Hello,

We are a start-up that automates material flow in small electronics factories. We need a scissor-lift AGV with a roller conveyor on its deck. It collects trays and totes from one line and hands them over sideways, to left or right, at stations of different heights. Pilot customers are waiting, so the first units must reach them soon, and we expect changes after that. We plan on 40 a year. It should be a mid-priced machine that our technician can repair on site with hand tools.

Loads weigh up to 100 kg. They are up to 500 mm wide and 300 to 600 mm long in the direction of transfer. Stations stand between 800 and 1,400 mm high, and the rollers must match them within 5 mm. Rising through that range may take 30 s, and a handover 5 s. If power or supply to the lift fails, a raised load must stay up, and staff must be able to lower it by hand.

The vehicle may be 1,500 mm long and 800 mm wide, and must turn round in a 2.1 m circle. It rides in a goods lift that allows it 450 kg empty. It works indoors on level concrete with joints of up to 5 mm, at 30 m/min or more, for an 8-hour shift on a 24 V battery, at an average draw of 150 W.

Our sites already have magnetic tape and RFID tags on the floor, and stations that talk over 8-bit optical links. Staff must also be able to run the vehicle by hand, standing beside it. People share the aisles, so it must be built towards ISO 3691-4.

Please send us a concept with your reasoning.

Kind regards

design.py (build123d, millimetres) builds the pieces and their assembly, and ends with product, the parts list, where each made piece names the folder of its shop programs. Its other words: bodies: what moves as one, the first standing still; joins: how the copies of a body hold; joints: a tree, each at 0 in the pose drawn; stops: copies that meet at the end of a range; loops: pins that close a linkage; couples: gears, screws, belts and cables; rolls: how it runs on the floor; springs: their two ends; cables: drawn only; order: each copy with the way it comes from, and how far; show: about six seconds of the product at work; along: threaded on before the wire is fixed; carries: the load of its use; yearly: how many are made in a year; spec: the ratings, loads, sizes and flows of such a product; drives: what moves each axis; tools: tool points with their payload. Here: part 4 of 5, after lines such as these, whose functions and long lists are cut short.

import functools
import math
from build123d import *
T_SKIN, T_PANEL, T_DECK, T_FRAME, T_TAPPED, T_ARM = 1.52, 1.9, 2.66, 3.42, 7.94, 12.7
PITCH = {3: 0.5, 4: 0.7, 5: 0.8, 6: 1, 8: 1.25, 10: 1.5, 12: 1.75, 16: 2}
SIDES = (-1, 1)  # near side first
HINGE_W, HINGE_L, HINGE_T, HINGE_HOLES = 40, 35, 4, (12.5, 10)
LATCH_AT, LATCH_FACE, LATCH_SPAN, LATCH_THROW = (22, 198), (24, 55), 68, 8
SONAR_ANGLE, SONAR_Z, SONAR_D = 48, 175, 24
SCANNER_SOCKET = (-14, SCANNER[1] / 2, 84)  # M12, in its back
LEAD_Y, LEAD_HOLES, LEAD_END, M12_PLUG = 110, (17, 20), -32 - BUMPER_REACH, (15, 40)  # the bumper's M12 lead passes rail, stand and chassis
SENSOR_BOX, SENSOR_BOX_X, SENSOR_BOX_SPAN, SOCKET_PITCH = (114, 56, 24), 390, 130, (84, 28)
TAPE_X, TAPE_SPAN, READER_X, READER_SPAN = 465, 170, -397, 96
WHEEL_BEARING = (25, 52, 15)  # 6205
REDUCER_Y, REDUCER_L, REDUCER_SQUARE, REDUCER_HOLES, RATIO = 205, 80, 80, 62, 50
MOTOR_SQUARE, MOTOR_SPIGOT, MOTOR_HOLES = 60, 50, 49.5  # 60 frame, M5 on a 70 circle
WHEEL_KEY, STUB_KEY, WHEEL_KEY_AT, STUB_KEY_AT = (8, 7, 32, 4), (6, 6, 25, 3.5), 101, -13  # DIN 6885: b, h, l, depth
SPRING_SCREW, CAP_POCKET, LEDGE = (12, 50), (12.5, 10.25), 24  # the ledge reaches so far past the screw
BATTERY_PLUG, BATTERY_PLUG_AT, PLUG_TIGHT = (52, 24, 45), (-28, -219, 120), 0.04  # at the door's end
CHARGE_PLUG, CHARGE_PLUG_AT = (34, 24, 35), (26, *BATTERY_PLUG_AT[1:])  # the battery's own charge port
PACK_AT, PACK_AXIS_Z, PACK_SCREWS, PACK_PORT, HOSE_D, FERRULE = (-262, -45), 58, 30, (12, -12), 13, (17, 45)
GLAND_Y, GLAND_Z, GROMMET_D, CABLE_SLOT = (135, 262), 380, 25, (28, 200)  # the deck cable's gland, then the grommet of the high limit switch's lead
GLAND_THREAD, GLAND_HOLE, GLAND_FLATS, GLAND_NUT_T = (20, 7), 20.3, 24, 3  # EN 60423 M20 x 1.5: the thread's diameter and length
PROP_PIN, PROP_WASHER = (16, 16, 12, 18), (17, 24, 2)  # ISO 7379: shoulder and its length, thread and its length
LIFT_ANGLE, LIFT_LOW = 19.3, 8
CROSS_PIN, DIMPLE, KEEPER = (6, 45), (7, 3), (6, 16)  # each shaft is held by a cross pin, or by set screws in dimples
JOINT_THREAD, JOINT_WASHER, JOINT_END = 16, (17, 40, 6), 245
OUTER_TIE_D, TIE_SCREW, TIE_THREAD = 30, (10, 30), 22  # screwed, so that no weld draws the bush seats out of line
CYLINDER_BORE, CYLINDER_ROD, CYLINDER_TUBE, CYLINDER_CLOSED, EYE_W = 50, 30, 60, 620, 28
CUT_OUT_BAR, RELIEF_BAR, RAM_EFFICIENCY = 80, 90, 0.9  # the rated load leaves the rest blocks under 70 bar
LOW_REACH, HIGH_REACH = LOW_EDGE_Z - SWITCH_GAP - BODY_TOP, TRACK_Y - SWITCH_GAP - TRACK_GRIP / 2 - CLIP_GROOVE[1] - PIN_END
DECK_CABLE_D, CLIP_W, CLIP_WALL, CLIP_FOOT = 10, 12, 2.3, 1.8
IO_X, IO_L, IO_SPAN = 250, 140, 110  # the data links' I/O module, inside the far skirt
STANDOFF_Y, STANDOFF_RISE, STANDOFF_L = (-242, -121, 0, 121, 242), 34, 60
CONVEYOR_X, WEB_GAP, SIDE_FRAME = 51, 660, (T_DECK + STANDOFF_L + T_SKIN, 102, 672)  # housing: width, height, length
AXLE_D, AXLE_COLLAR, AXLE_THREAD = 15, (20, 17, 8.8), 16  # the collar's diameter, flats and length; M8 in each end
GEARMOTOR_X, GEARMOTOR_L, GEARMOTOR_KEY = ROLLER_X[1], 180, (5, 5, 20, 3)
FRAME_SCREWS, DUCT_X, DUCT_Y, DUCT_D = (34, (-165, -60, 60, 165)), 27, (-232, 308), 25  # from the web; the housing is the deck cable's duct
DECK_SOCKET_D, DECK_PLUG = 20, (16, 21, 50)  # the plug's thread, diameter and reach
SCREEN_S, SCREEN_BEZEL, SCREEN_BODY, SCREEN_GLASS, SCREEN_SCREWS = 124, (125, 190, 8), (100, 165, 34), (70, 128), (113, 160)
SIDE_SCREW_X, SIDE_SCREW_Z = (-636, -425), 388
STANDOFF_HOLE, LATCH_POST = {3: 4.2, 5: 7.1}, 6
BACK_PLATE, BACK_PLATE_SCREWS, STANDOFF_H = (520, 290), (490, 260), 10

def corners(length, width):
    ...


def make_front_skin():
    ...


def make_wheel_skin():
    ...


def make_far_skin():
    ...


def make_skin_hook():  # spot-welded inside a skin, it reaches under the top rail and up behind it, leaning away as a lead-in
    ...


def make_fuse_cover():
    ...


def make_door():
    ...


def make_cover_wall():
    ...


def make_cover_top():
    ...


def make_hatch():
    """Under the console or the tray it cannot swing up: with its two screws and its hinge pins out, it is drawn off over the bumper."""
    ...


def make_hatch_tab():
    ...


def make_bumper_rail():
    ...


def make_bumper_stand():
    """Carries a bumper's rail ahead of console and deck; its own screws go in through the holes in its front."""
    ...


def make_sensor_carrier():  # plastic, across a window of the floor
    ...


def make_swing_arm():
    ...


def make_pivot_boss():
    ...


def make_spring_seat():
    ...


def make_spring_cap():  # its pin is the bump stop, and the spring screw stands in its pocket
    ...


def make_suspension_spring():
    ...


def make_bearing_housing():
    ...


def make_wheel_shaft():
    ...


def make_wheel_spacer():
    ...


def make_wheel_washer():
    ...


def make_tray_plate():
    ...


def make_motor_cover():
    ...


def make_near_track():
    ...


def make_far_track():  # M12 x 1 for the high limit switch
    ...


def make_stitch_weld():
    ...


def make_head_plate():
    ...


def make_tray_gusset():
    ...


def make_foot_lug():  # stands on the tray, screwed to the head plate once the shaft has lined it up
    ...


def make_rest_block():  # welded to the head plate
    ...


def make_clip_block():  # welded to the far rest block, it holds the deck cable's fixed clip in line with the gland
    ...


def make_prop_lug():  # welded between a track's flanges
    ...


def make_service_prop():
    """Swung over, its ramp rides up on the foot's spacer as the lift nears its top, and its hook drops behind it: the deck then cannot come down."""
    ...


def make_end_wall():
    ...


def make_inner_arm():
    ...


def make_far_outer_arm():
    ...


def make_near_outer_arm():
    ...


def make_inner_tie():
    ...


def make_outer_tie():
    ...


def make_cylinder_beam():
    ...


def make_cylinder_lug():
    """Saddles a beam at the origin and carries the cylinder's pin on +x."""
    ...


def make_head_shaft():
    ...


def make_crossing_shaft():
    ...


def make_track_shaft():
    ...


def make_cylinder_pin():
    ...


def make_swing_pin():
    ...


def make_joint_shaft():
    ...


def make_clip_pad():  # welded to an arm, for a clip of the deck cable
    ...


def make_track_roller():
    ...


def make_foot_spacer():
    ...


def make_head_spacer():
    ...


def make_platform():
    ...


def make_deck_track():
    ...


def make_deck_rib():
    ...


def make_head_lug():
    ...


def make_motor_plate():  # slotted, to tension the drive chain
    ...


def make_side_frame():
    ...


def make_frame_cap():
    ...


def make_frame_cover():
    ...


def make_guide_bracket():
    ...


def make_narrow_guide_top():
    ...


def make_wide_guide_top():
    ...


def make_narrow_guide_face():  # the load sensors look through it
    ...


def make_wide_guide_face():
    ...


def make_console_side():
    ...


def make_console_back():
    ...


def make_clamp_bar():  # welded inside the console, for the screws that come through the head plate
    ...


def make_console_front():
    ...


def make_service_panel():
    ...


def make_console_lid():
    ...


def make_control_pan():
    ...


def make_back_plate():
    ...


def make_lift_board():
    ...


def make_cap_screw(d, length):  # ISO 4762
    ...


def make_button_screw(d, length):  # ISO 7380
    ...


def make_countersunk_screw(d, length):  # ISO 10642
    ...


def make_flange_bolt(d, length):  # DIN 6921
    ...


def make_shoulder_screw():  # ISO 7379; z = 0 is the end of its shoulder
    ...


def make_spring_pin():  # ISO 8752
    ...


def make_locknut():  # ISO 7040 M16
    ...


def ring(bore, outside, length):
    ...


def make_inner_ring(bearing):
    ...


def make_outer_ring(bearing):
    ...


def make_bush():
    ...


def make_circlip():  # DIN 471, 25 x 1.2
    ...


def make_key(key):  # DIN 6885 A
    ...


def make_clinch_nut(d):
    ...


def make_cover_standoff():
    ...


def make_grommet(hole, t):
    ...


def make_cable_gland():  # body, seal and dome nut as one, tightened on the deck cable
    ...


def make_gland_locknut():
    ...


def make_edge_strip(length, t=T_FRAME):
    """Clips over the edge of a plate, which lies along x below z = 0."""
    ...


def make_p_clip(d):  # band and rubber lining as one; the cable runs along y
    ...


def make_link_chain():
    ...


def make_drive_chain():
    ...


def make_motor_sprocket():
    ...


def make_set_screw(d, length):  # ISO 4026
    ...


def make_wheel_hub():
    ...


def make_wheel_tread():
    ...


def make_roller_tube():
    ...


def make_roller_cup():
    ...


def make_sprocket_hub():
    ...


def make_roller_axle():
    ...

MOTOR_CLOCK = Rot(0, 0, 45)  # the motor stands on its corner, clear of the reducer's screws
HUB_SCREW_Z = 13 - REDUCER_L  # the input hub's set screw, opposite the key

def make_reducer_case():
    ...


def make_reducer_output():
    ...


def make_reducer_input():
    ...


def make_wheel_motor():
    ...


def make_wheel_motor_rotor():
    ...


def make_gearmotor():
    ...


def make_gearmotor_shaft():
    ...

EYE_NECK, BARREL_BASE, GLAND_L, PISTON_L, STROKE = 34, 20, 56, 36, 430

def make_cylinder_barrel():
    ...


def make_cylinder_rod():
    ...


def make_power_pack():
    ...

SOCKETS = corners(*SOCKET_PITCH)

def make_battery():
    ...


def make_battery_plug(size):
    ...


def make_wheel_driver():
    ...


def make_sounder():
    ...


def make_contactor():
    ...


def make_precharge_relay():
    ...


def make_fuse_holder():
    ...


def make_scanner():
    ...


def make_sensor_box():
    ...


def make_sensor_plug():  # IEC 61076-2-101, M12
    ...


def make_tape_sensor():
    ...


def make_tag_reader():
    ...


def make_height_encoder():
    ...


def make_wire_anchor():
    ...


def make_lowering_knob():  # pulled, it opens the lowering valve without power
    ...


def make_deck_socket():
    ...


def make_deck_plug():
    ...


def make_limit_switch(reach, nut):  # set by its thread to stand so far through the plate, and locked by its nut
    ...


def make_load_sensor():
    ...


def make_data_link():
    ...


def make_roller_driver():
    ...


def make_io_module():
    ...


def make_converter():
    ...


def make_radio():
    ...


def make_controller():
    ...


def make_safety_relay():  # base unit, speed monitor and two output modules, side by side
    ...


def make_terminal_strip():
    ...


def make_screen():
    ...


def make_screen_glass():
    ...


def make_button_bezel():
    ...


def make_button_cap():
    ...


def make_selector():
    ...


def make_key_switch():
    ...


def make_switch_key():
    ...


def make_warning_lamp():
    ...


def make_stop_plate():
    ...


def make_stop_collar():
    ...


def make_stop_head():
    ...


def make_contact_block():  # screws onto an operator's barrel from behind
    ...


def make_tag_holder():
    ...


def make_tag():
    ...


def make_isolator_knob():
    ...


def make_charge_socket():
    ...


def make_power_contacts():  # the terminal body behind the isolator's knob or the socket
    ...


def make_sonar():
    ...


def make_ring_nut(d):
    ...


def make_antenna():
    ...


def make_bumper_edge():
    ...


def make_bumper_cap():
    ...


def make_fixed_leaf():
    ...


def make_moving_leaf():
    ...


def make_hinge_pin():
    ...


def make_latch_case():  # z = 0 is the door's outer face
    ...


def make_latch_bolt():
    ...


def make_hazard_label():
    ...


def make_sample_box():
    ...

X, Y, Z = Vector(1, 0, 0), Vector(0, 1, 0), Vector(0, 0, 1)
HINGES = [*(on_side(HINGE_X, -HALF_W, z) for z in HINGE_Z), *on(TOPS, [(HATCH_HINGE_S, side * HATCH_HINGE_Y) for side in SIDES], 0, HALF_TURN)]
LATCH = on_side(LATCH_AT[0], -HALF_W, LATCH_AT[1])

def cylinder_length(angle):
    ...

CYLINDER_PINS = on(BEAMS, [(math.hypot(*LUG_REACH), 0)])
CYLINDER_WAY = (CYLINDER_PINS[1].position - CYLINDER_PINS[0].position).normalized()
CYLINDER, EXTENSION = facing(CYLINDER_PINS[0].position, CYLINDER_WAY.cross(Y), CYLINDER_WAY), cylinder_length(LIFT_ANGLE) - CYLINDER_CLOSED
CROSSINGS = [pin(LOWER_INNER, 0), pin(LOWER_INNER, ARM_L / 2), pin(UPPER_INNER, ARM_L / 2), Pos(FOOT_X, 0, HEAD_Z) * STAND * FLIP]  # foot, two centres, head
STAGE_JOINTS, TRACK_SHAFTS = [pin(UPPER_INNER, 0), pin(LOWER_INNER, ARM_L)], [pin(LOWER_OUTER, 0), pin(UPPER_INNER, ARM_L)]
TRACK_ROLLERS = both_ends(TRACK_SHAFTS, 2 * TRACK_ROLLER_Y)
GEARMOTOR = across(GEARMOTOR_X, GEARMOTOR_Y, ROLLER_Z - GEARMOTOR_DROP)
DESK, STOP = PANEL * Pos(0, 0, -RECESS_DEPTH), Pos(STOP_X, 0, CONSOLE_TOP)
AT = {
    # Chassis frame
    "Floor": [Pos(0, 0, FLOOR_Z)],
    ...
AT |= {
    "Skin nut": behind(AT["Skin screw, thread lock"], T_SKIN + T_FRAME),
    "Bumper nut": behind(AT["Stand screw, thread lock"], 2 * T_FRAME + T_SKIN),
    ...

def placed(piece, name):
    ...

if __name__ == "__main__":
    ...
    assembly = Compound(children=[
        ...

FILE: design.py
        *placed(make_swing_arm(), "Swing arm"),  # Swing arm
        *placed(make_pivot_boss(), "Pivot boss"),  # Pivot boss
        *placed(make_bush(), "Swing bush"),  # Swing bush
        *placed(make_swing_pin(), "Swing pin"),  # Swing pin
        *placed(make_set_screw(*KEEPER), "Swing pin screw, thread lock"),  # Swing pin screw, thread lock
        *placed(make_spring_seat(), "Spring seat"),  # Spring seat
        *placed(make_suspension_spring(), "Suspension spring"),  # Suspension spring
        *placed(make_spring_cap(), "Spring cap"),  # Spring cap
        *placed(make_cap_screw(*SPRING_SCREW), "Spring screw, nylon patch"),  # Spring screw, nylon patch
        *placed(make_bearing_housing(), "Bearing housing"),  # Bearing housing
        *placed(make_wheel_shaft(), "Wheel shaft"),  # Wheel shaft
        *placed(make_inner_ring(WHEEL_BEARING), "Wheel bearing inner ring"),  # Wheel bearing inner ring
        *placed(make_outer_ring(WHEEL_BEARING), "Wheel bearing outer ring"),  # Wheel bearing outer ring
        *placed(make_key(STUB_KEY), "Stub key"),  # Stub key
        *placed(make_key(WHEEL_KEY), "Wheel key"),  # Wheel key
        *placed(make_reducer_case(), "Reducer case"),  # Reducer case
        *placed(make_reducer_output(), "Reducer output"),  # Reducer output
        *placed(make_reducer_input(), "Reducer input"),  # Reducer input
        *placed(make_set_screw(5, 5), "Hub set screw, thread lock"),  # Hub set screw, thread lock
        *placed(make_cap_screw(6, 30), "Reducer screw"),  # Reducer screw
        *placed(make_wheel_motor(), "Wheel motor"),  # Wheel motor
        *placed(make_wheel_motor_rotor(), "Wheel motor rotor"),  # Wheel motor rotor
        *placed(make_cap_screw(5, 16), "Motor screw"),  # Motor screw
        *placed(make_wheel_spacer(), "Wheel spacer"),  # Wheel spacer
        *placed(make_wheel_hub(), "Wheel hub"),  # Wheel hub
        *placed(make_wheel_tread(), "Wheel tread"),  # Wheel tread
        *placed(make_wheel_washer(), "Wheel washer"),  # Wheel washer
        *placed(make_countersunk_screw(8, 20), "Wheel screw, thread lock"),  # Wheel screw, thread lock
        *placed(make_battery(), "Battery"),  # Battery
        *placed(make_battery_plug(BATTERY_PLUG), "Battery plug"),  # Battery plug
        *placed(make_battery_plug(CHARGE_PLUG), "Charge plug"),  # Charge plug
        *placed(make_cap_screw(6, 16), "Battery screw, thread lock"),  # Battery screw, thread lock
        *placed(make_power_pack(), "Power pack"),  # Power pack
        *placed(make_cap_screw(8, 16), "Power pack screw, thread lock"),  # Power pack screw, thread lock
        *placed(make_lowering_knob(), "Lowering knob"),  # Lowering knob
        *placed(make_ring_nut(12), "Lowering knob nut"),  # Lowering knob nut
        *placed(make_wheel_driver(), "Wheel driver"),  # Wheel driver
        *placed(make_contactor(), "Contactor"),  # Contactor
        *placed(make_fuse_holder(), "Fuse holder"),  # Fuse holder
        *placed(make_precharge_relay(), "Precharge relay"),  # Precharge relay
        *placed(make_scanner(), "Scanner"),  # Scanner
        *placed(make_sensor_box(), "Sensor box"),  # Sensor box
        *placed(make_sensor_plug(), "Sensor plug"),  # Sensor plug
        *placed(make_deck_plug(), "Trunk plug"),  # Trunk plug
        *placed(make_sensor_plug(), "Scanner plug"),  # Scanner plug
        *placed(make_sounder(), "Sounder"),  # Sounder
        *placed(make_cap_screw(4, 10), "Chassis device screw"),  # Chassis device screw
        *placed(make_sensor_carrier(), "Sensor carrier"),  # Sensor carrier
        *placed(make_button_screw(4, 10), "Carrier screw"),  # Carrier screw
        *placed(make_tape_sensor(), "Tape sensor"),  # Tape sensor
        *placed(make_tag_reader(), "Tag reader"),  # Tag reader
        *placed(make_button_screw(4, 10), "Floor sensor screw"),  # Floor sensor screw
        *placed(make_front_skin(), "Front skin"),  # Front skin
        *placed(make_wheel_skin(), "Wheel skin"),  # Wheel skin
        *placed(make_far_skin(), "Far skin"),  # Far skin
        *placed(make_skin_hook(), "Skin hook"),  # Skin hook
        *placed(make_fuse_cover(), "Fuse cover"),  # Fuse cover
        *placed(make_button_screw(4, 8), "Fuse cover screw"),  # Fuse cover screw
        *placed(make_door(), "Door"),  # Door
        *placed(make_button_screw(5, 10), "Skin screw, thread lock"),  # Skin screw, thread lock
        *placed(make_fixed_leaf(), "Hinge fixed leaf"),  # Hinge fixed leaf
        *placed(make_moving_leaf(), "Hinge moving leaf"),  # Hinge moving leaf
        *placed(make_hinge_pin(), "Hinge pin"),  # Hinge pin
        *placed(make_countersunk_screw(3, 8), "Fixed leaf screw"),  # Fixed leaf screw
        *placed(make_countersunk_screw(3, 8), "Moving leaf screw"),  # Moving leaf screw
        *placed(make_latch_case(), "Latch case"),  # Latch case
        *placed(make_latch_bolt(), "Latch bolt"),  # Latch bolt
        *placed(ring(3, STANDOFF_HOLE[3], LATCH_POST), "Latch standoff"),  # Latch standoff
        *placed(make_cap_screw(3, 6), "Latch screw"),  # Latch screw
        *placed(make_cover_wall(), "Cover wall"),  # Cover wall
        *placed(make_cover_top(), "Cover top"),  # Cover top
        *placed(make_hatch(), "Hatch"),  # Hatch
        *placed(make_hatch_tab(), "Hatch tab"),  # Hatch tab
        *placed(make_button_screw(4, 8), "Hatch screw"),  # Hatch screw
        *placed(make_button_screw(5, 10), "Cover screw, thread lock"),  # Cover screw, thread lock
        *placed(make_isolator_knob(), "Isolator knob"),  # Isolator knob
        *placed(make_power_contacts(), "Isolator contacts"),  # Isolator contacts
        *placed(make_warning_lamp(), "Warning lamp"),  # Warning lamp
        *placed(make_contact_block(), "Lamp block"),  # Lamp block
        *placed(make_charge_socket(), "Charge socket"),  # Charge socket
        *placed(make_power_contacts(), "Charge socket terminals"),  # Charge socket terminals
        *placed(make_sonar(), "Sonar"),  # Sonar
        *placed(make_ring_nut(SONAR_D), "Sonar nut"),  # Sonar nut
        *placed(make_bumper_stand(), "Bumper stand"),  # Bumper stand
        *placed(make_cap_screw(6, 16), "Stand screw, thread lock"),  # Stand screw, thread lock
        *placed(make_bumper_rail(), "Bumper rail"),  # Bumper rail
        *placed(make_bumper_edge(), "Bumper edge"),  # Bumper edge
        *placed(make_bumper_cap(), "Bumper cap"),  # Bumper cap
        *placed(make_sensor_plug(), "Bumper plug"),  # Bumper plug
        *placed(make_cap_screw(6, 16), "Bumper screw, thread lock"),  # Bumper screw, thread lock
        *placed(make_tray_plate(), "Tray plate"),  # Tray plate
        *placed(make_near_track(), "Near track"),  # Near track
        *placed(make_far_track(), "Far track"),  # Far track
        *placed(make_stitch_weld(), "Stitch weld"),  # Stitch weld
        *placed(make_head_plate(), "Head plate"),  # Head plate
        *placed(make_tray_gusset(), "Tray gusset"),  # Tray gusset
        *placed(make_foot_lug(), "Foot lug"),  # Foot lug
        *placed(make_countersunk_screw(8, 20), "Foot lug screw, thread lock"),  # Foot lug screw, thread lock
        *placed(make_bush(), "Foot bush"),  # Foot bush
        *placed(make_rest_block(), "Rest block"),  # Rest block
        *placed(make_clip_block(), "Clip block"),  # Clip block
        *placed(make_p_clip(DECK_CABLE_D), "Fixed cable clip"),  # Fixed cable clip
        *placed(make_cap_screw(5, 8), "Fixed clip screw, thread lock"),  # Fixed clip screw, thread lock
        *placed(make_prop_lug(), "Prop lug"),  # Prop lug
        *placed(ring(*PROP_WASHER), "Prop washer"),  # Prop washer
        *placed(make_service_prop(), "Service prop"),  # Service prop
        *placed(make_shoulder_screw(), "Prop screw, thread lock"),  # Prop screw, thread lock
        *placed(make_motor_cover(), "Motor cover"),  # Motor cover
        *placed(make_button_screw(4, 8), "Motor cover screw"),  # Motor cover screw
        *placed(make_p_clip(HOSE_D), "Hose clip"),  # Hose clip
        *placed(make_cap_screw(5, 8), "Hose clip screw, thread lock"),  # Hose clip screw, thread lock
        *placed(make_cap_screw(10, 16), "Tray screw, thread lock"),  # Tray screw, thread lock
        *placed(make_end_wall(), "End wall"),  # End wall
        *placed(make_cap_screw(6, 12), "End wall screw, thread lock"),  # End wall screw, thread lock
        *placed(make_edge_strip(100), "Window strip"),  # Window strip
        *placed(make_limit_switch(HIGH_REACH, 0), "High limit switch"),  # High limit switch
        *placed(make_limit_switch(LOW_REACH, -T_FRAME - 4), "Low limit switch"),  # Low limit switch
        *placed(make_height_encoder(), "Height encoder"),  # Height encoder
        *placed(make_cap_screw(4, 10), "Encoder screw"),  # Encoder screw
        *placed(make_inner_arm(), "Inner arm"),  # Inner arm
        *placed(make_near_outer_arm(), "Near outer arm"),  # Near outer arm
        *placed(make_far_outer_arm(), "Far outer arm"),  # Far outer arm
        *placed(make_inner_tie(), "Inner tie"),  # Inner tie
        *placed(make_spring_pin(), "Cross pin"),  # Cross pin
        *placed(make_outer_tie(), "Outer tie"),  # Outer tie
        *placed(make_countersunk_screw(*TIE_SCREW), "Tie screw, thread lock"),  # Tie screw, thread lock
        *placed(make_cylinder_beam(), "Cylinder beam"),  # Cylinder beam
        *placed(make_cylinder_lug(), "Cylinder lug"),  # Cylinder lug
        *placed(make_bush(), "Arm bush"),  # Arm bush
        *placed(make_crossing_shaft(), "Crossing shaft"),  # Crossing shaft
        *placed(make_head_shaft(), "Head shaft"),  # Head shaft
        *placed(make_set_screw(*KEEPER), "Head shaft screw, thread lock"),  # Head shaft screw, thread lock
        *placed(make_joint_shaft(), "Joint shaft"),  # Joint shaft
        *placed(ring(*JOINT_WASHER), "Joint washer"),  # Joint washer
        *placed(make_locknut(), "Joint locknut"),  # Joint locknut
        *placed(make_track_shaft(), "Track shaft"),  # Track shaft
        *placed(make_foot_spacer(), "Foot spacer"),  # Foot spacer
        *placed(make_head_spacer(), "Head spacer"),  # Head spacer
        *placed(make_track_roller(), "Track roller"),  # Track roller
        *placed(make_bush(), "Roller bush"),  # Roller bush
        *placed(make_cylinder_barrel(), "Cylinder barrel"),  # Cylinder barrel
        *placed(make_cylinder_rod(), "Cylinder rod"),  # Cylinder rod
        *placed(make_cylinder_pin(), "Cylinder pin"),  # Cylinder pin
        *placed(make_set_screw(*KEEPER), "Cylinder pin screw, thread lock"),  # Cylinder pin screw, thread lock
        *placed(make_circlip(), "Crossing circlip"),  # Crossing circlip
        *placed(make_circlip(), "Track circlip"),  # Track circlip
        *placed(make_circlip(), "Cylinder circlip"),  # Cylinder circlip
        *placed(make_circlip(), "Swing circlip"),  # Swing circlip
        *placed(make_clip_pad(), "Clip pad"),  # Clip pad
        *placed(make_p_clip(DECK_CABLE_D), "Cable clip"),  # Cable clip
        *placed(make_cap_screw(5, 8), "Cable clip screw, thread lock"),  # Cable clip screw, thread lock
        *placed(make_platform(), "Platform"),  # Platform
        *placed(make_deck_track(), "Deck track"),  # Deck track
        *placed(make_deck_rib(), "Deck rib"),  # Deck rib
        *placed(make_head_lug(), "Head lug"),  # Head lug
        *placed(make_motor_plate(), "Motor plate"),  # Motor plate
        *placed(make_wire_anchor(), "Wire anchor"),  # Wire anchor
        *placed(make_gearmotor(), "Gearmotor"),  # Gearmotor
        *placed(make_gearmotor_shaft(), "Gearmotor shaft"),  # Gearmotor shaft
        *placed(make_button_screw(5, 10), "Gearmotor screw, thread lock"),  # Gearmotor screw, thread lock
        *placed(make_key(GEARMOTOR_KEY), "Gearmotor key"),  # Gearmotor key
        *placed(make_motor_sprocket(), "Motor sprocket"),  # Motor sprocket
        *placed(make_set_screw(5, 10), "Sprocket set screw, thread lock"),  # Sprocket set screw, thread lock
        *placed(make_data_link(), "Data link"),  # Data link
        *placed(make_roller_driver(), "Roller driver"),  # Roller driver
        *placed(make_io_module(), "IO module"),  # IO module
        *placed(make_button_screw(5, 10), "Skirt screw, nylon patch"),  # Skirt screw, nylon patch
        *placed(make_side_frame(), "Side frame"),  # Side frame
        *placed(make_frame_cap(), "Frame cap"),  # Frame cap
        *placed(make_guide_bracket(), "Guide bracket"),  # Guide bracket
        *placed(make_cap_screw(6, 10), "Frame screw, thread lock"),  # Frame screw, thread lock
        *placed(make_cover_standoff(), "Cover standoff"),  # Cover standoff
        *placed(make_frame_cover(), "Frame cover"),  # Frame cover
        *placed(make_flange_bolt(6, 12), "Frame cover bolt, thread lock"),  # Frame cover bolt, thread lock
        *placed(make_narrow_guide_top(), "Narrow guide top"),  # Narrow guide top
        *placed(make_narrow_guide_face(), "Narrow guide face"),  # Narrow guide face
        *placed(make_wide_guide_top(), "Wide guide top"),  # Wide guide top
        *placed(make_wide_guide_face(), "Wide guide face"),  # Wide guide face
        *placed(make_flange_bolt(8, 16), "Guide bolt, thread lock"),  # Guide bolt, thread lock
        *placed(make_load_sensor(), "Load sensor"),  # Load sensor
        *placed(make_cap_screw(4, 10), "Load sensor screw"),  # Load sensor screw
        *placed(make_grommet(DUCT_D, T_DECK), "Frame grommet"),  # Frame grommet
        *placed(make_deck_socket(), "Deck socket"),  # Deck socket
        *placed(make_ring_nut(DECK_SOCKET_D), "Deck socket nut"),  # Deck socket nut
        *placed(make_deck_plug(), "Deck plug"),  # Deck plug
        *placed(make_roller_tube(), "Roller tube"),  # Roller tube
        *placed(make_roller_cup(), "Roller cup"),  # Roller cup

        *placed(make_sprocket_hub(), "Sprocket hub"),  # Sprocket hub
        *placed(make_roller_axle(), "Roller axle"),  # Roller axle
        *placed(make_cap_screw(8, 16), "Axle screw, thread lock"),  # Axle screw, thread lock
        *placed(make_link_chain(), "Link chain"),  # Link chain
        *placed(make_drive_chain(), "Drive chain"),  # Drive chain
        *placed(make_sample_box(), "Sample box"),  # Sample box
        *placed(make_console_side(), "Console side"),  # Console side
        *placed(make_console_back(), "Console back"),  # Console back
        *placed(make_console_front(), "Console front"),  # Console front
        *placed(make_clamp_bar(), "Clamp bar"),  # Clamp bar
        *placed(make_cap_screw(8, 20), "Console screw, thread lock"),  # Console screw, thread lock
        *placed(make_grommet(GROMMET_D, T_SKIN), "Console grommet"),  # Console grommet
        *placed(make_cable_gland(), "Cable gland"),  # Cable gland
        *placed(make_gland_locknut(), "Gland locknut"),  # Gland locknut
        *placed(make_edge_strip(190, T_SKIN), "Slot strip"),  # Slot strip
        *placed(make_clinch_nut(4), "Lid clinch nut"),  # Lid clinch nut
        *placed(make_clinch_nut(4), "Panel clinch nut"),  # Panel clinch nut
        *placed(make_console_lid(), "Console lid"),  # Console lid
        *placed(make_control_pan(), "Control pan"),  # Control pan
        *placed(make_button_screw(4, 8), "Lid screw"),  # Lid screw
        *placed(make_screen(), "Touch screen"),  # Touch screen
        *placed(make_screen_glass(), "Screen glass"),  # Screen glass
        *placed(make_cap_screw(3, 6), "Screen screw"),  # Screen screw
        *placed(make_tag_holder(), "Tag holder"),  # Tag holder
        *placed(make_tag(), "Tag"),  # Tag
        *placed(make_button_bezel(), "Button bezel"),  # Button bezel
        *placed(make_button_cap(), "Button cap"),  # Button cap
        *placed(make_selector(), "Selector"),  # Selector
        *placed(make_key_switch(), "Key switch"),  # Key switch
        *placed(make_switch_key(), "Switch key"),  # Switch key
        *placed(make_contact_block(), "Button contacts"),  # Button contacts
        *placed(make_contact_block(), "Selector contacts"),  # Selector contacts
        *placed(make_contact_block(), "Key switch contacts"),  # Key switch contacts
        *placed(make_stop_plate(), "Stop plate"),  # Stop plate
        *placed(make_stop_collar(), "Emergency stop collar"),  # Emergency stop collar
        *placed(make_stop_head(), "Emergency stop head"),  # Emergency stop head
        *placed(make_contact_block(), "Stop contacts"),  # Stop contacts
        *placed(make_converter(), "Converter"),  # Converter
        *placed(make_radio(), "Radio"),  # Radio
        *placed(make_button_screw(5, 10), "Side screw, thread lock"),  # Side screw, thread lock
        *placed(ring(5, STANDOFF_HOLE[5], STANDOFF_H), "Plate standoff"),  # Plate standoff
        *placed(make_back_plate(), "Back plate"),  # Back plate
        *placed(make_button_screw(5, 10), "Back plate screw, thread lock"),  # Back plate screw, thread lock
        *placed(make_controller(), "Vehicle controller"),  # Vehicle controller
        *placed(make_safety_relay(), "Safety relay"),  # Safety relay
        *placed(make_terminal_strip(), "Terminal strip"),  # Terminal strip
        *placed(make_cap_screw(4, 10), "Console device screw"),  # Console device screw
        *placed(ring(3, STANDOFF_HOLE[3], STANDOFF_H), "Board standoff"),  # Board standoff
        *placed(make_lift_board(), "Lift board"),  # Lift board
        *placed(make_cap_screw(3, 6), "Board screw"),  # Board screw
        *placed(make_service_panel(), "Service panel"),  # Service panel
        *placed(make_button_screw(4, 8), "Panel screw"),  # Panel screw
        *placed(make_antenna(), "Antenna"),  # Antenna
        *placed(make_ring_nut(12), "Antenna nut"),  # Antenna nut
        *placed(make_hazard_label(), "Hazard label"),  # Hazard label
        *placed(make_clinch_nut(5), "Skin nut"),  # Skin nut
        *placed(make_clinch_nut(6), "Bumper nut"),  # Bumper nut
        *placed(make_clinch_nut(6), "Rail nut"),  # Rail nut
        *placed(make_clinch_nut(6), "Battery nut"),  # Battery nut
        *placed(make_clinch_nut(4), "Fuse cover nut"),  # Fuse cover nut
        *placed(make_clinch_nut(5), "Hose clip nut"),  # Hose clip nut
        *placed(make_clinch_nut(4), "Anchor nut"),  # Anchor nut
        *placed(make_clinch_nut(3), "Fixed leaf nut"),  # Fixed leaf nut
        *placed(make_clinch_nut(3), "Moving leaf nut"),  # Moving leaf nut
        *placed(make_clinch_nut(4), "Hatch nut"),  # Hatch nut
        *placed(make_clinch_nut(6), "End wall nut"),  # End wall nut
        *placed(make_clinch_nut(6), "Frame nut"),  # Frame nut
        *placed(make_clinch_nut(6), "Standoff nut"),  # Standoff nut
        *placed(make_clinch_nut(4), "Load sensor nut"),  # Load sensor nut
        *placed(make_clinch_nut(4), "Back plate nut"),  # Back plate nut
    ])


# ---------------------------------------------------------------- the product


def copies(*names):
    return [f"{name}-{k + 1}" for name in names for k in range(len(AT[name]))]


def share(k, parts, *names):
    """The k-th of so many equal runs of each piece's copies."""
    return [copy for name in names for copy in copies(name)[k * len(AT[name]) // parts:(k + 1) * len(AT[name]) // parts]]


def place_of(copy):
    name, number = copy.rsplit("-", 1)
    return AT[name][int(number) - 1]


def xyz(v):
    return [round(c, 6) + 0.0 for c in v]


def point(frame, *at):
    return xyz((frame * Pos(*at)).position)


def way(frame, *direction):
    return xyz((frame * Pos(*direction)).position - frame.position)


GREY, WHITE, ZINC, BRIGHT, BLACK = "#45484e paint", "#f1f1f3 paint", "zinc steel", "bright steel", "black plastic"
MILD, SHEET, STRONG, GALVANISED = "mild steel S235", "steel DC01", "structural steel S355", "galvanised steel DX51D"


def made(material, finish, *names):
    return {name: {"folder": name.lower().replace(" ", "_"), "material": material, "finish": finish} for name in names}


def standard(size, *names):
    return {name: {"bought": size, "finish": BRIGHT if size.startswith(("BEARING", "ISO2338")) else ZINC} for name in names}


def bought(what, material, finish, grams, *names, **more):
    return {name: {"bought": what, "material": material, "finish": finish, "grams": grams, **more} for name in names}


def thread(d, z0, z1, points=((0, 0),), male=False, pitch=None):
    return [{"male": male, "d": d, "pitch": pitch or PITCH[d], "from": [x, y, z0], "to": [x, y, z1]} for x, y in points]


BARREL, BARREL_NUT = thread(22, -14, 0, male=True, pitch=1.5), thread(22, 0, -14, pitch=1.5)
CASTOR = "heavy-duty AGV swivel castor for 200 kg, polyurethane wheel 75 x 32, holes 60 x 80"
DRIVE_WHEEL = "drive wheel 180 x 46 for 400 kg, polyurethane cast and bonded on an iron centre, bore 25 H7 with keyway"
CONVEYOR_ROLLER = "stainless conveyor roller 54 x 585 on ball bearings, hardened twin sprocket 06B with 17 teeth, axle 15 tapped M8"
REDUCER = f"planetary reducer {RATIO}:1, 80 frame, keyed input 14 mm, hollow keyed output 20 mm, 60 N m"
WHEEL_MOTOR = "brushless servo motor 24 V 200 W 3000 rpm, 60 frame, with SIL 2 sine-cosine encoder and spring brake 0.64 N m"
ROLLER_MOTOR = "brushless gear motor 24 V 60 W 3000 rpm, planetary 40:1, with Hall encoder and spring brake 0.2 N m"
RAM = f"hydraulic cylinder {CYLINDER_BORE}/{CYLINDER_ROD} x {STROKE} (stroke to order), single acting, eyes with 25 mm spherical bearings and grease nipples, with hose-burst valve, 180 bar"
POWER_PACK = f"hydraulic power pack 24 V 800 W, 2 l/min, with check valve, relief valve set to {RELIEF_BAR} bar, proportional lowering valve with manual release, and pressure transducer for 160 bar"
LIMIT_SWITCH = "inductive limit switch M12 x 1, 24 V, 6 mm range, with locknut"
BUTTON, SELECTOR = "push button 22 mm, green mushroom cap, momentary, 24 V 4 A", "selector switch 22 mm, three positions, 24 V 4 A"
LAMP = "signal lamp 22 mm, amber LED, 24 V 0.5 W"
STOP_BUTTON = "emergency stop button for a 22 mm hole, 42 mm head, twist release, three positive-opening contacts, 24 V 4 A"
HINGE, DOOR_LATCH = "die-cast butt hinge 40 x 35, with pull-out detent pin", "flush slide latch with spring detent, 24 x 55"
SCREEN, KEY_SWITCH, LEGEND = "touch screen panel 7 inch frame, 24 V 6 W", "key switch 22 mm, momentary with spring return, three contacts, 24 V 4 A", "legend holder for a 22 mm operator, with blank tag"

PIECES = {
    **made(MILD, GREY, "Floor", "Bulkhead", "Bay wall", "Top rail", "Cross rail", "Spring ledge", "Power plate", "Castor shelf", "Shelf gusset", "Shelf web", "Cover rim", "Pivot lug", "Pivot boss", "Spring seat",
           "Tray plate", "Near track", "Far track", "Head plate", "Tray gusset", "Rest block", "Prop lug", "End wall", "Inner tie", "Outer tie", "Clip pad",
           "Platform", "Deck track", "Deck rib", "Motor plate", "Side frame", "Frame cap", "Guide bracket", "Clamp bar"),
    **made(STRONG, GREY, "Swing arm", "Foot lug", "Head lug", "Inner arm", "Near outer arm", "Far outer arm", "Cylinder beam", "Cylinder lug", "Service prop"),
    **made(SHEET, GREY, "Front skin", "Wheel skin", "Far skin", "Door", "Frame cover", "Narrow guide top", "Narrow guide face", "Wide guide top", "Wide guide face",
           "Console side", "Console back", "Console front", "Console lid", "Control pan", "Service panel", "Battery tray", "Skin hook", "Fuse cover", "Motor cover"),
    **made(SHEET, WHITE, "Cover wall", "Cover top", "Hatch", "Hatch tab"),
    **made(MILD, ZINC, "Spring cap"),
    **made(GALVANISED, ZINC, "Back plate"),
    **made("acetal (POM)", BLACK, "Sensor carrier"),
    **made("hardened shaft steel", BRIGHT, "Crossing shaft", "Head shaft", "Track shaft", "Cylinder pin", "Swing pin", "Joint shaft"),
    **made("steel C45", BRIGHT, "Wheel shaft", "Track roller"),
    **made("stainless steel 304", "polished stainless steel", "Wheel washer"),
    **made("stainless steel 304", "stainless steel", "Wheel spacer", "Foot spacer", "Head spacer"),
    **made("aluminium 6061-T6", "aluminium", "Bearing housing"),
    **made("aluminium 6063-T6", "aluminium", "Bumper rail"),
    **made("spring steel", ZINC, "Suspension spring"),
    **made("FR4", "green", "Lift board"),
    **made(MILD, GREY, "Clip block", "Bumper stand"),
    **standard("ISO4762 M3x6", "Latch screw", "Screen screw", "Board screw"),
    **standard("ISO4762 M4x10", "Chassis device screw", "Encoder screw", "Load sensor screw", "Console device screw"),
    **standard("ISO4762 M5x8", "Hose clip screw, thread lock", "Cable clip screw, thread lock", "Fixed clip screw, thread lock"),
    **standard("ISO4762 M5x16", "Motor screw"),
    **standard("ISO4762 M6x10", "Frame screw, thread lock"),
    **standard("ISO4762 M6x12", "End wall screw, thread lock"),
    **standard("ISO4762 M6x16", "Battery screw, thread lock", "Bumper screw, thread lock", "Stand screw, thread lock"),
    **standard("ISO4762 M6x30", "Reducer screw"),
    **standard("ISO4762 M8x12", "Castor screw, thread lock"),
    **standard("ISO4762 M8x16", "Power pack screw, thread lock", "Axle screw, thread lock"),
    **standard("ISO4762 M8x20", "Console screw, thread lock"),
    **standard("ISO4762 M10x16", "Tray screw, thread lock"),
    **standard("ISO4762 M12x50", "Spring screw, nylon patch"),
    **standard("ISO7380 M4x8", "Hatch screw", "Lid screw", "Panel screw", "Fuse cover screw", "Motor cover screw"),
    **standard("ISO7380 M4x10", "Carrier screw", "Floor sensor screw"),
    **standard("ISO7380 M5x10", "Skin screw, thread lock", "Cover screw, thread lock", "Skirt screw, nylon patch", "Side screw, thread lock", "Back plate screw, thread lock", "Gearmotor screw, thread lock"),
    **standard("ISO10642 M3x8", "Fixed leaf screw", "Moving leaf screw"),
    **standard("ISO10642 M8x20", "Wheel screw, thread lock", "Foot lug screw, thread lock"),
    "Tie screw, thread lock": {"bought": "ISO10642 M10x30", "finish": "blackened steel"},
    **standard("ISO4026 M5x5", "Hub set screw, thread lock"),
    **standard("ISO4026 M5x10", "Sprocket set screw, thread lock"),
    **standard("ISO4026 M6x16", "Swing pin screw, thread lock", "Cylinder pin screw, thread lock", "Head shaft screw, thread lock"),
    **standard("ISO7040 M16", "Joint locknut"),
    **standard("ISO2338 8x20", "Dowel"),
    **standard("CLINCH M3", "Fixed leaf nut", "Moving leaf nut"),
    **standard("CLINCH M4", "Lid clinch nut", "Panel clinch nut", "Fuse cover nut", "Anchor nut", "Hatch nut", "Load sensor nut", "Back plate nut"),
    **standard("CLINCH M5", "Skin nut", "Hose clip nut"),
    **standard("CLINCH M6", "Bumper nut", "Rail nut", "Battery nut", "End wall nut", "Frame nut", "Standoff nut"),
    **standard("STANDOFF M3x6", "Latch standoff"),
    **standard("STANDOFF M5x10", "Plate standoff"),
    **standard("STANDOFF M3x10", "Board standoff"),
    **standard("BEARING 6205", "Wheel bearing inner ring", "Wheel bearing outer ring"),
    **bought("shoulder screw 16 x 16, M12, ISO 7379, 12.9", "steel", "blackened steel", 77, "Prop screw, thread lock", threads=thread(PROP_PIN[2], 0, -PROP_PIN[3], male=True)),
    **bought("slotted spring pin ISO 8752 6 x 45, heavy duty", "spring steel", "blackened steel", 6, "Cross pin"),
    **bought("hex flange bolt M6 x 12, class 8.8, zinc plated, DIN 6921", "steel", ZINC, 7.5, "Frame cover bolt, thread lock", threads=thread(6, 0, -12, male=True)),
    **bought("hex flange bolt M8 x 16, class 8.8, zinc plated, DIN 6921", "steel", ZINC, 16, "Guide bolt, thread lock", threads=thread(8, 0, -16, male=True)),
    **bought("male-female hexagon standoff M6 x 60 + 10, 10 across flats, brass", "brass", "brass", 43.8, "Cover standoff",
             threads=thread(6, -1.5, -10, male=True) + thread(6, STANDOFF_L, STANDOFF_L - 12)),
    **bought("MAG welding wire ISO 14341-A G3Si1, as laid", MILD, GREY, 3, "Stitch weld"),
    **bought("heavy washer DIN 7349 17 x 40 x 6", "steel", ZINC, 48, "Joint washer"),
    **bought("shim ring DIN 988 17 x 24 x 2", "steel", BRIGHT, 3.5, "Prop washer"),
    **bought("shaft circlip DIN 471 25 x 1.2, groove 23.9 x 1.3", "spring steel", "#a59a62 steel", 1.9, "Crossing circlip", "Track circlip", "Cylinder circlip", "Swing circlip", flexible=True),
    **bought("flanged sintered bush 25 x 32 x 20, flange 39 x 3.5", "sintered bronze SINT-A50, oil-soaked", "brass", 50, "Swing bush", "Foot bush", "Arm bush", "Roller bush"),
    **bought("parallel key DIN6885 A 8 x 7 x 32, steel C45", "steel C45", BRIGHT, 13.3, "Wheel key"),
    **bought("parallel key DIN6885 A 6 x 6 x 25, steel C45", "steel C45", BRIGHT, 6.7, "Stub key"),
    **bought("parallel key DIN6885 A 5 x 5 x 20, steel C45", "steel C45", BRIGHT, 3.7, "Gearmotor key"),
    **bought("roller chain 06B-1, simplex, 34 pitches", "steel", "blackened steel", 133, "Link chain"),
    **bought("roller chain 06B-1, simplex, 46 pitches", "steel", "blackened steel", 180, "Drive chain"),
    **bought("sprocket 06B-1, 17 teeth, bore 15 with keyway", "steel C45", "blackened steel", 205, "Motor sprocket",
             threads=[{"male": False, "d": 5, "pitch": PITCH[5], "from": [0, 18.5, -13], "to": [0, 7.5, -13]}]),
    **bought("rubber grommet for a 25 mm hole, bore 20, 3 mm panel", "rubber", "black rubber", 2.2, "Frame grommet"),
    **bought("rubber grommet for a 25 mm hole, bore 20, 1.5 mm panel", "rubber", "black rubber", 2, "Console grommet"),
    **bought("brass cable gland M20 x 1.5, cable 7 to 13 mm, IP68", "brass", "nickel-plated", 47, "Cable gland", threads=thread(GLAND_THREAD[0], 0, -GLAND_THREAD[1], male=True, pitch=1.5)),
    **bought("gland locknut M20 x 1.5, brass", "brass", "nickel-plated", 3.6, "Gland locknut", threads=thread(GLAND_THREAD[0], 0, -GLAND_NUT_T, pitch=1.5)),
    **bought("rubber-lined P-clip for a 10 mm cable", "steel", "black rubber", 6.5, "Cable clip", "Fixed cable clip"),
    **bought("rubber-lined P-clip for a 13 mm hose", "steel", "black rubber", 7.5, "Hose clip"),
    **bought("edge protection clip strip for 2 to 4 mm plate, cut to 190", "PVC", BLACK, 14, "Notch strip"),
    **bought("edge protection clip strip for 2 to 4 mm plate, cut to 100", "PVC", BLACK, 7, "Window strip"),
    **bought("edge protection clip strip for 1 to 2 mm sheet, cut to 190", "PVC", BLACK, 12, "Slot strip"),
    **bought(DRIVE_WHEEL, "cast iron", "#2b2c2f paint", 4100, "Wheel hub"),
    **bought(DRIVE_WHEEL, "polyurethane", "#8f1f28 plastic", 220, "Wheel tread"),
    **bought(CONVEYOR_ROLLER, "stainless steel 304", "polished stainless steel", 1145, "Roller tube"),
    **bought(CONVEYOR_ROLLER, "steel", ZINC, 230, "Roller cup"),
    **bought(CONVEYOR_ROLLER, "steel", "blackened steel", 740, "Sprocket hub"),
    **bought(CONVEYOR_ROLLER, "steel", ZINC, 915, "Roller axle", threads=[t for end in SIDES for t in thread(8, end * WEB_GAP / 2, end * (WEB_GAP / 2 - AXLE_THREAD))]),
    **bought(CASTOR, "steel", ZINC, 295, "Castor plate"),
    **bought(CASTOR, "steel", ZINC, 304, "Castor fork"),
    **bought(CASTOR, "polyurethane", "grey rubber", 140, "Castor wheel"),
    **bought(REDUCER, "steel", "grey paint", 1520, "Reducer case", threads=thread(5, -REDUCER_L, 13 - REDUCER_L, [point(MOTOR_CLOCK, *p)[:2] for p in corners(MOTOR_HOLES, MOTOR_HOLES)])),
    **bought(REDUCER, "steel", BRIGHT, 400, "Reducer output"),
    **bought(REDUCER, "steel", BRIGHT, 85, "Reducer input", threads=[{"male": False, "d": 5, "pitch": PITCH[5], "from": [-12, 0, HUB_SCREW_Z], "to": [-7, 0, HUB_SCREW_Z]}]),
    **bought(WHEEL_MOTOR, "aluminium", "black paint", 1150, "Wheel motor"),
    **bought(WHEEL_MOTOR, "steel", BRIGHT, 330, "Wheel motor rotor"),
    **bought(ROLLER_MOTOR, "aluminium", "black paint", 1700, "Gearmotor", threads=thread(5, 0, -12, corners(MOTOR_HOLES, MOTOR_HOLES))),
    **bought(ROLLER_MOTOR, "steel", BRIGHT, 160, "Gearmotor shaft"),
    **bought(RAM, "steel", "black paint", 5300, "Cylinder barrel"),
    **bought(RAM, "steel, hard chromed", "chrome", 3770, "Cylinder rod"),
    **bought(POWER_PACK, "aluminium", "black paint", 8000, "Power pack", threads=thread(8, 0, 18, [(side * PACK_SCREWS, 0) for side in SIDES])),
    **bought("lithium iron phosphate battery 25.6 V 60 Ah with management, protection, thermistor, 100 A fuse, and a charge port with a 20 A fuse", "steel", "black paint", 17000, "Battery"),
    **bought("battery plug 120 A, keyed, two poles", "PC", "red plastic", 110, "Battery plug"),
    **bought("battery plug 50 A, keyed, two poles", "PC", "grey plastic", 50, "Charge plug"),
    **bought("pull knob with Bowden cable and return spring, M12 x 1", "steel", "red plastic", 40, "Lowering knob", threads=thread(12, -14, 0, male=True, pitch=1)),
    **bought("warning sounder 24 V 3 W, 90 dB", "ABS", BLACK, 180, "Sounder"),
    **bought(LAMP, "PC", "#f0a010 plastic", 10, "Warning lamp", threads=BARREL),
    **bought(LAMP, "PA6", "grey plastic", 25, "Lamp block", threads=BARREL_NUT),
    **bought("servo driver 24 V 15 A, 30 A peak, CAN, with logic supply, two-channel safe torque off (STO), safe brake output, brake release input and encoder loop-through", "aluminium", "black paint", 450, "Wheel driver"),
    **bought("brushless motor driver 24 V 5 A, 10 A peak, CAN, with logic supply, two-channel safe torque off (STO), brake output and fused sensor inputs", "aluminium", "black paint", 260, "Roller driver", threads=thread(5, 0, -11)),
    **bought("DC contactor 24 V 150 A, with mirror contact", "PA6", BLACK, 350, "Contactor"),
    **bought("precharge relay 24 V 10 A, with resistor 10 ohm 25 W and mirror contact", "PA6", BLACK, 130, "Precharge relay"),
    **bought("fuse block 32 V 150 A with minus bar and two plus bars, fuses of 20, 5 and 5 A and of 60, 25, 25 and 10 A", "PA6", BLACK, 520, "Fuse holder"),
    **bought("battery isolator switch 32 V 100 A, rotary knob", "PA6", BLACK, 30, "Isolator knob", threads=BARREL),
    **bought("contact body of the battery isolator switch, 32 V 100 A", "PA6", BLACK, 110, "Isolator contacts", threads=BARREL_NUT),
    **bought("charge socket 32 V 20 A, keyed, touch-proof, with cap", "PA6", BLACK, 25, "Charge socket", threads=BARREL),
    **bought("terminal body of the charge socket, 32 V 20 A, with a pilot contact that the plug opens", "PA6", BLACK, 60, "Charge socket terminals", threads=BARREL_NUT),
    **bought("safety laser scanner 24 V 4 W, PL d, protective field 3 m, warning field 10 m, eight switched field sets, two safety outputs, M12 socket", "aluminium", "black paint", 700, "Scanner",
             threads=[{"male": False, "d": 12, "pitch": 1, "from": xyz(SCANNER_SOCKET), "to": xyz(Vector(SCANNER_SOCKET) - Y * 10)}]),
    **bought("sensor distribution box 24 V, four M12 sockets with CAN, each with a resettable fuse of 0.5 A, and an M16 trunk connector", "PA6", BLACK, 210, "Sensor box",
             threads=thread(12, SENSOR_BOX[2], SENSOR_BOX[2] - 10, SOCKETS, pitch=1) + thread(DECK_PLUG[0], SENSOR_BOX[2] + 2.5, SENSOR_BOX[2] + 14, male=True, pitch=0.75)),
    **bought("M12 plug, A-coded, moulded on its lead", "PA6", BLACK, 12, "Sensor plug", "Scanner plug", "Bumper plug", threads=thread(12, 0, -8, male=True, pitch=1)),
    **bought("circular panel socket M16, keyed, 8 poles, 12 A", "brass", "chrome", 30, "Deck socket", threads=thread(DECK_SOCKET_D, 0, 14, male=True, pitch=1) + thread(DECK_PLUG[0], -2.5, -14, male=True, pitch=0.75)),
    **bought("ring nut M20 x 1", "brass", "chrome", 15, "Deck socket nut", threads=thread(DECK_SOCKET_D, 0, -6, pitch=1)),
    **bought("circular cable plug M16, keyed, 8 poles, 12 A", "brass", "chrome", 45, "Deck plug", "Trunk plug", threads=thread(DECK_PLUG[0], -4, -14, pitch=0.75)),
    **bought("magnetic tape sensor 24 V 1 W, CAN", "aluminium", "black paint", 210, "Tape sensor", threads=thread(4, 0, 10, [(0, end * TAPE_SPAN / 2) for end in SIDES])),
    **bought("RFID floor tag reader 24 V 2 W, CAN", "ABS", BLACK, 190, "Tag reader", threads=thread(4, 0, 10, [(0, end * READER_SPAN / 2) for end in SIDES])),
    **bought("ultrasonic sensor M24, 24 V 0.5 W", "PBT-GF30", BLACK, 30, "Sonar", threads=thread(SONAR_D, -28, 0, male=True, pitch=1.5)),
    **bought("ring nut M24 x 1.5", "PA6", BLACK, 3, "Sonar nut", threads=thread(SONAR_D, 0, -6, pitch=1.5)),
    **bought("safety bumper with contact strip and M12 socket, 24 V, 534 long, 80 deep", "rubber EPDM", "black rubber", 800, "Bumper edge", threads=thread(12, LEAD_END, LEAD_END + 10, [(LEAD_Y, 0)], pitch=1)),
    **bought("end cap for a safety edge 36 x 80", "rubber EPDM", "black rubber", 70, "Bumper cap"),
    **bought(LIMIT_SWITCH, "brass", "chrome", 30, "High limit switch", threads=thread(12, -HIGH_REACH, 0, male=True, pitch=1)),
    **bought(LIMIT_SWITCH, "brass", "chrome", 30, "Low limit switch", threads=thread(12, -T_FRAME, 39 - LOW_REACH, male=True, pitch=1)),
    **bought("draw-wire absolute encoder 24 V, 1250 mm, CANopen, 0.1 mm a step", "aluminium", "black paint", 900, "Height encoder"),
    **bought("draw-wire end with M4 stud", "steel", BRIGHT, 4, "Wire anchor", threads=thread(4, 0, -7, male=True)),
    **bought("photoelectric load sensor 24 V, diffuse", "ABS", BLACK, 30, "Load sensor"),
    **bought("optical data link 24 V 1 W, 8 bit", "ABS", BLACK, 80, "Data link", threads=thread(5, 0, -11)),
    **bought("CANopen I/O module 24 V 2 W, 16 inputs and 16 outputs, with keyed plugs", "aluminium", "black paint", 280, "IO module", threads=thread(5, 0, -11, [(end * IO_SPAN / 2, 0) for end in SIDES])),
    **bought("DC-DC converter 24 V to 24 V 300 W, isolated", "aluminium", "aluminium", 1190, "Converter", threads=thread(5, 0, -11, [(x - sum(SIDE_SCREW_X) / 2, 0) for x in SIDE_SCREW_X])),
    **bought("WLAN client 24 V 4 W, with antenna socket", "aluminium", "black paint", 480, "Radio", threads=thread(5, 0, -11, [(x - sum(SIDE_SCREW_X) / 2, 0) for x in SIDE_SCREW_X])),
    **bought("puck antenna 2.4 GHz, M12 stud", "ABS", BLACK, 45, "Antenna", threads=thread(12, -12, 0, male=True, pitch=1)),
    **bought("ring nut M12 x 1", "brass", "chrome", 8, "Antenna nut", "Lowering knob nut", threads=thread(12, 0, -6, pitch=1)),
    **bought("AGV vehicle controller 24 V 10 W, CAN", "aluminium", "black paint", 800, "Vehicle controller"),
    **bought("configurable safety relay 24 V 8 W, PL e, 28 safe inputs, 12 safe outputs with delays, 4 relay contacts, speed and direction monitor for two encoders, CAN", "PA6", "yellow plastic", 720, "Safety relay"),
    **bought("plug-in terminal strip, 12 ways, 32 A, with a fuse of 1 to 4 A in each branch", "PA6", "grey plastic", 190, "Terminal strip"),
    **bought(SCREEN, "ABS", BLACK, 480, "Touch screen", threads=thread(3, 0, 6, corners(*SCREEN_SCREWS))),
    **bought(SCREEN, "glass", "#8fb4cf plastic", 40, "Screen glass"),
    **bought(BUTTON, "PA6", BLACK, 10, "Button bezel", threads=BARREL),
    **bought(BUTTON, "PA6", "#1d9a68 plastic", 6, "Button cap"),
    **bought(SELECTOR, "PA6", BLACK, 20, "Selector", threads=BARREL),
    **bought(KEY_SWITCH, "zinc", "chrome", 40, "Key switch", threads=BARREL),
    **bought(KEY_SWITCH, "brass", "chrome", 22, "Switch key"),
    **bought(LEGEND, "PA6", BLACK, 2, "Tag holder"),
    **bought(LEGEND, "ABS", "white plastic", 0.5, "Tag"),
    **bought(BUTTON, "PA6", "grey plastic", 32, "Button contacts", threads=BARREL_NUT),
    **bought(SELECTOR, "PA6", "grey plastic", 32, "Selector contacts", threads=BARREL_NUT),
    **bought(KEY_SWITCH, "PA6", "grey plastic", 32, "Key switch contacts", threads=BARREL_NUT),
    **bought(STOP_BUTTON, "PA6", "grey plastic", 32, "Stop contacts", threads=BARREL_NUT),
    **bought("square bezel plate 32 x 32 for a 22 mm operator", "PA6", BLACK, 1, "Stop plate"),
    **bought(STOP_BUTTON, "zinc", "chrome", 45, "Emergency stop collar", threads=BARREL),
    **bought(STOP_BUTTON, "PA6", "#d5262b plastic", 14, "Emergency stop head"),
    **bought(HINGE, "zinc", "chrome", 18, "Hinge fixed leaf", "Hinge moving leaf"),
    **bought(HINGE, "stainless steel 304", "chrome", 3, "Hinge pin"),
    **bought(DOOR_LATCH, "zinc", "chrome", 45, "Latch case"),
    **bought(DOOR_LATCH, "zinc", "blackened steel", 18, "Latch bolt"),
    **bought("self-adhesive crush hazard sign 70 x 96", "PVC", "#f2d40c plastic", 2.5, "Hazard label"),
    **bought("flanged ABS enclosure 238 x 160 x 92", "ABS", "white plastic", 750, "Sample box", prop=True),
}

SIDE_NAMES, STAGE_NAMES = ("near", "far"), ("lower", "upper")
INNER_FRAME = ("Inner arm", "Inner tie", "Cross pin", "Cylinder beam", "Cylinder lug", "Cylinder pin", "Cylinder pin screw, thread lock", "Cylinder circlip")
OUTER_FRAME, CABLE_CLIP = ("Near outer arm", "Far outer arm", "Outer tie", "Tie screw, thread lock", "Arm bush"), ("Clip pad", "Cable clip", "Cable clip screw, thread lock")
BODIES = {
    "frame": copies("Floor"),
    "door": ["Door-1", *share(0, 3, "Hinge moving leaf", "Moving leaf screw", "Moving leaf nut"), *copies("Latch case", "Latch screw", "Latch standoff")],
    "latch bolt": copies("Latch bolt"),
    "stop head": copies("Emergency stop head"),
    "lower inner frame": [*share(0, 2, *INNER_FRAME, *CABLE_CLIP), *copies("Crossing shaft")[:2], *copies("Crossing circlip")[:4], *share(1, 2, "Joint shaft", "Joint washer", "Joint locknut")],
    "lower outer frame": [*share(0, 2, *OUTER_FRAME, "Track shaft", "Track circlip"), *copies("Foot spacer")],
    "upper inner frame": [*share(1, 2, *INNER_FRAME, "Track shaft", "Track circlip"), "Crossing shaft-3", *share(2, 4, "Crossing circlip"), *copies("Head spacer"),
                          *share(0, 2, "Joint shaft", "Joint washer", "Joint locknut")],
    "upper outer frame": share(1, 2, *OUTER_FRAME, *CABLE_CLIP),
    "barrel": copies("Cylinder barrel"),
    "rod": copies("Cylinder rod"),
    "platform": [*copies("Platform", "Deck track", "Deck rib", "Head lug", "Motor plate", "Gearmotor", "Gearmotor screw, thread lock", "Data link", "Roller driver", "IO module", "Skirt screw, nylon patch", "Side frame", "Frame cap",
                         "Guide bracket", "Frame screw, thread lock", "Cover standoff", "Frame cover", "Frame cover bolt, thread lock", "Narrow guide top", "Narrow guide face", "Wide guide top", "Wide guide face",
                         "Guide bolt, thread lock", "Load sensor", "Load sensor screw", "Frame grommet", "Roller axle", "Axle screw, thread lock", "Link chain", "Drive chain",
                         "Frame nut", "Standoff nut", "Load sensor nut", "Wire anchor", "Anchor nut", "Deck socket", "Deck socket nut", "Deck plug", "Head shaft", "Head shaft screw, thread lock"),
                 *share(3, 4, "Crossing circlip")],
    "roller drive": copies("Gearmotor shaft", "Gearmotor key", "Motor sprocket", "Sprocket set screw, thread lock"),
    "load": copies("Sample box"),
}


def hinge(name, parent, at, axis, body=None, **more):
    return {"name": name, "type": "hinge", "on": parent, "moves": body or name, "at": xyz(at.position), "axis": xyz(axis), **more}


def slide(name, parent, at, axis, span, body=None, **more):
    return {**hinge(name, parent, at, axis, body, range=span, **more), "type": "slide"}


def joined(kind, first, others):
    return [[other, first, kind] for other in others]


def paired(kind, firsts, seconds):
    return [[a, b, kind] for a, b in zip(firsts, seconds)]


LIFT_RANGE = [cylinder_length(LIFT_LOW) - cylinder_length(LIFT_ANGLE), STROKE - EXTENSION]
JOINTS = [
    hinge("foot", "frame", CROSSINGS[0], -Y, "lower inner frame"),
    hinge("lower crossing", "lower inner frame", CROSSINGS[1], Y, "lower outer frame"),
    hinge("stage joint", "lower outer frame", STAGE_JOINTS[0], -Y, "upper inner frame"),
    hinge("upper crossing", "upper inner frame", CROSSINGS[2], Y, "upper outer frame"),
    hinge("head", "upper outer frame", CROSSINGS[3], -Y, "platform"),
    hinge("cylinder foot", "lower inner frame", CYLINDER, -Y, "barrel"),
    slide("lift", "barrel", CYLINDER, CYLINDER_WAY, LIFT_RANGE, "rod"),
    hinge("roller drive", "platform", GEARMOTOR, X),
    slide("load", "platform", AT["Sample box"][0], Y, [0, 310], loose=True),  # the box only lies on the rollers, whose friction carries it along
    hinge("door", "frame", HINGES[0] * Pos(0, 0, HINGE_T), -Z, range=[0, 180], after={"latch": -LATCH_THROW}),
    slide("latch", "door", LATCH, X, [-LATCH_THROW, 0], "latch bolt", holds_by=["Latch case-1", "Latch bolt-1"]),
    slide("stop button", "frame", STOP, -Z, [0, 5], "stop head", holds_by=["Emergency stop collar-1", "Emergency stop head-1"]),
]
STOPS = [
    {"joint": "lift", "at": LIFT_RANGE[0], "between": ["Inner tie-4", "Rest block-1"]},
    {"joint": "lift", "at": LIFT_RANGE[1], "between": ["Cylinder rod-1", "Cylinder barrel-1"]},
    {"joint": "door", "at": 0, "between": ["Door-1", "Top rail-1"]},
    {"joint": "door", "at": 180, "between": ["Hinge moving leaf-1", "Hinge fixed leaf-1"]},
    *({"joint": "latch", "at": at, "between": ["Latch bolt-1", "Latch case-1"]} for at in (-LATCH_THROW, 0)),
    *({"joint": "stop button", "at": at, "between": ["Emergency stop head-1", "Emergency stop collar-1"]} for at in (0, 5)),
]
LOOPS = [
    {"between": ["lower inner frame", "upper outer frame"], "at": xyz(STAGE_JOINTS[1].position), "axis": xyz(Y)},
    {"between": ["rod", "upper inner frame"], "at": xyz(CYLINDER_PINS[1].position), "axis": xyz(Y)},
    *({"between": pair, "type": "slot", "along": xyz(X), "at": xyz(shaft.position), "axis": xyz(Y)}
      for pair, shaft in zip((["frame", "track roller 1"], ["platform", "track roller 3"]), TRACK_ROLLERS[::2])),
]
RAM_PUSH = round(RAM_EFFICIENCY * math.pi * CYLINDER_BORE ** 2 / 40)  # N for each bar
DRIVES_RATED = [
    {"joint": "lift", "by": ["Cylinder barrel-1", "Cylinder rod-1"], "rated": CUT_OUT_BAR * RAM_PUSH, "peak": RELIEF_BAR * RAM_PUSH, "speed": 17, "brake": True},  # its brake is the check valve
    {"joint": "roller drive", "by": ["Gearmotor-1", "Gearmotor shaft-1"], "rated": 6, "peak": 12, "speed": 450, "brake": True},
]
COUPLES, SPRINGS = [], []
JOINS = [
    *joined("weld", "Floor-1", copies("Bulkhead", "Bay wall", "Cover rim", "Pivot lug")),
    *[weld for rail in copies("Top rail") for weld in joined("weld", rail, copies("Bulkhead", "Bay wall"))],
    *joined("weld", "Bulkhead-2", copies("Pivot lug")),
    *[weld for rail in copies("Cross rail") for weld in joined("weld", rail, copies("Top rail"))],
    *paired("weld", copies("Cross rail", "Spring ledge"), copies("Bulkhead", "Top rail")),
    *joined("weld", "Bay wall-2", copies("Spring ledge")),
    *joined("weld", "Power plate-1", copies("Bay wall")),
    *joined("weld", "Floor-1", copies("Shelf web", "Power plate", "Battery tray")),
    *paired("weld", copies("Skin hook"), copies("Front skin", *2 * ["Wheel skin"], *3 * ["Far skin"])),
    *paired("clamp", copies("Notch strip", "Slot strip"), copies("Bulkhead", "Bay wall", "Power plate", "Console front")),
    *joined("clamp", "Tray plate-1", copies("Window strip")),
    *[press for sheet, nuts in (("Floor-1", ("Skin nut", "Bumper nut", "Battery nut")), ("Far skin-1", ["Fuse cover nut"]), ("Tray plate-1", ["End wall nut", "Hose clip nut"]), ("Platform-1", ["Frame nut", "Anchor nut"]),
                                ("Side frame-1", ["Load sensor nut"]), ("Back plate-1", ["Back plate nut"]), ("Door-1", ["Latch standoff"])) for press in joined("press", sheet, copies(*nuts))],
    *[press for nuts, sheets in (("Fixed leaf nut", ("Front skin", "Cover top")), ("Moving leaf nut", ("Door", "Hatch")))
      for k, sheet in enumerate(copies(*sheets)) for press in joined("press", sheet, share(k, 3, nuts))],
    *paired("press", copies("Hatch nut"), copies("Hatch tab")),
    *paired("weld", copies("Castor shelf"), copies("Bulkhead")),
    *paired("press", copies("Dowel"), copies("Top rail")),
    *joined("weld", "Tray plate-1", copies("Near track", "Far track", "Head plate", "Tray gusset", "Stitch weld")),
    *joined("weld", "Head plate-1", copies("Near track", "Far track", "Tray gusset", "Rest block")),
    *joined("weld", "Rest block-2", copies("Clip block")),
    *paired("weld", copies("Prop lug"), copies("Near track", "Far track")),
    *paired("press", copies("Foot bush"), copies("Foot lug")[::-1]),
    *paired("press", copies("Cross pin"), ["Crossing shaft-1", "Crossing shaft-2", "Joint shaft-2", "Joint shaft-1", "Crossing shaft-3", "Track shaft-2"]),
    *joined("press", "Battery-1", copies("Battery plug", "Charge plug")),
    *joined("weld", "Inner arm-2", share(0, 2, "Clip pad")),
    *joined("weld", "Far outer arm-2", share(1, 2, "Clip pad")),
    *joined("weld", "Platform-1", copies("Deck track", "Deck rib", "Head lug", "Motor plate")),
    *joined("weld", "Console back-1", copies("Console side", "Console front", "Clamp bar")),
    *joined("weld", "Console front-1", copies("Console side")),
    *joined("press", "Console back-1", copies("Lid clinch nut", "Plate standoff")),
    *joined("press", "Console front-1", copies("Panel clinch nut")),
    *joined("press", "Back plate-1", copies("Board standoff")),
    *joined("snap", "Console back-1", copies("Console grommet")),
    *joined("snap", "Side frame-1", copies("Frame grommet")),
    *paired("weld", copies("Control pan", "Narrow guide face", "Wide guide face"), copies("Console lid", "Narrow guide top", "Wide guide top")),
    *paired("weld", copies("Cover top"), copies("Cover wall")),
    *paired("glue", copies("Hazard label", "Screen glass"), ["Console side-1", "Touch screen-1"]),
    *paired("snap", copies("Bumper edge"), copies("Bumper rail")),
    *paired("weld", copies("Pivot boss", "Spring seat"), copies("Swing arm", "Swing arm")),
    *paired("press", copies("Roller bush"), copies("Track roller")),
    *paired("snap", copies("Crossing circlip", "Track circlip", "Cylinder circlip", "Swing circlip"),
            [shaft for shaft in copies("Crossing shaft", "Head shaft", "Track shaft", "Cylinder pin", "Swing pin") for _ in SIDES]),
]
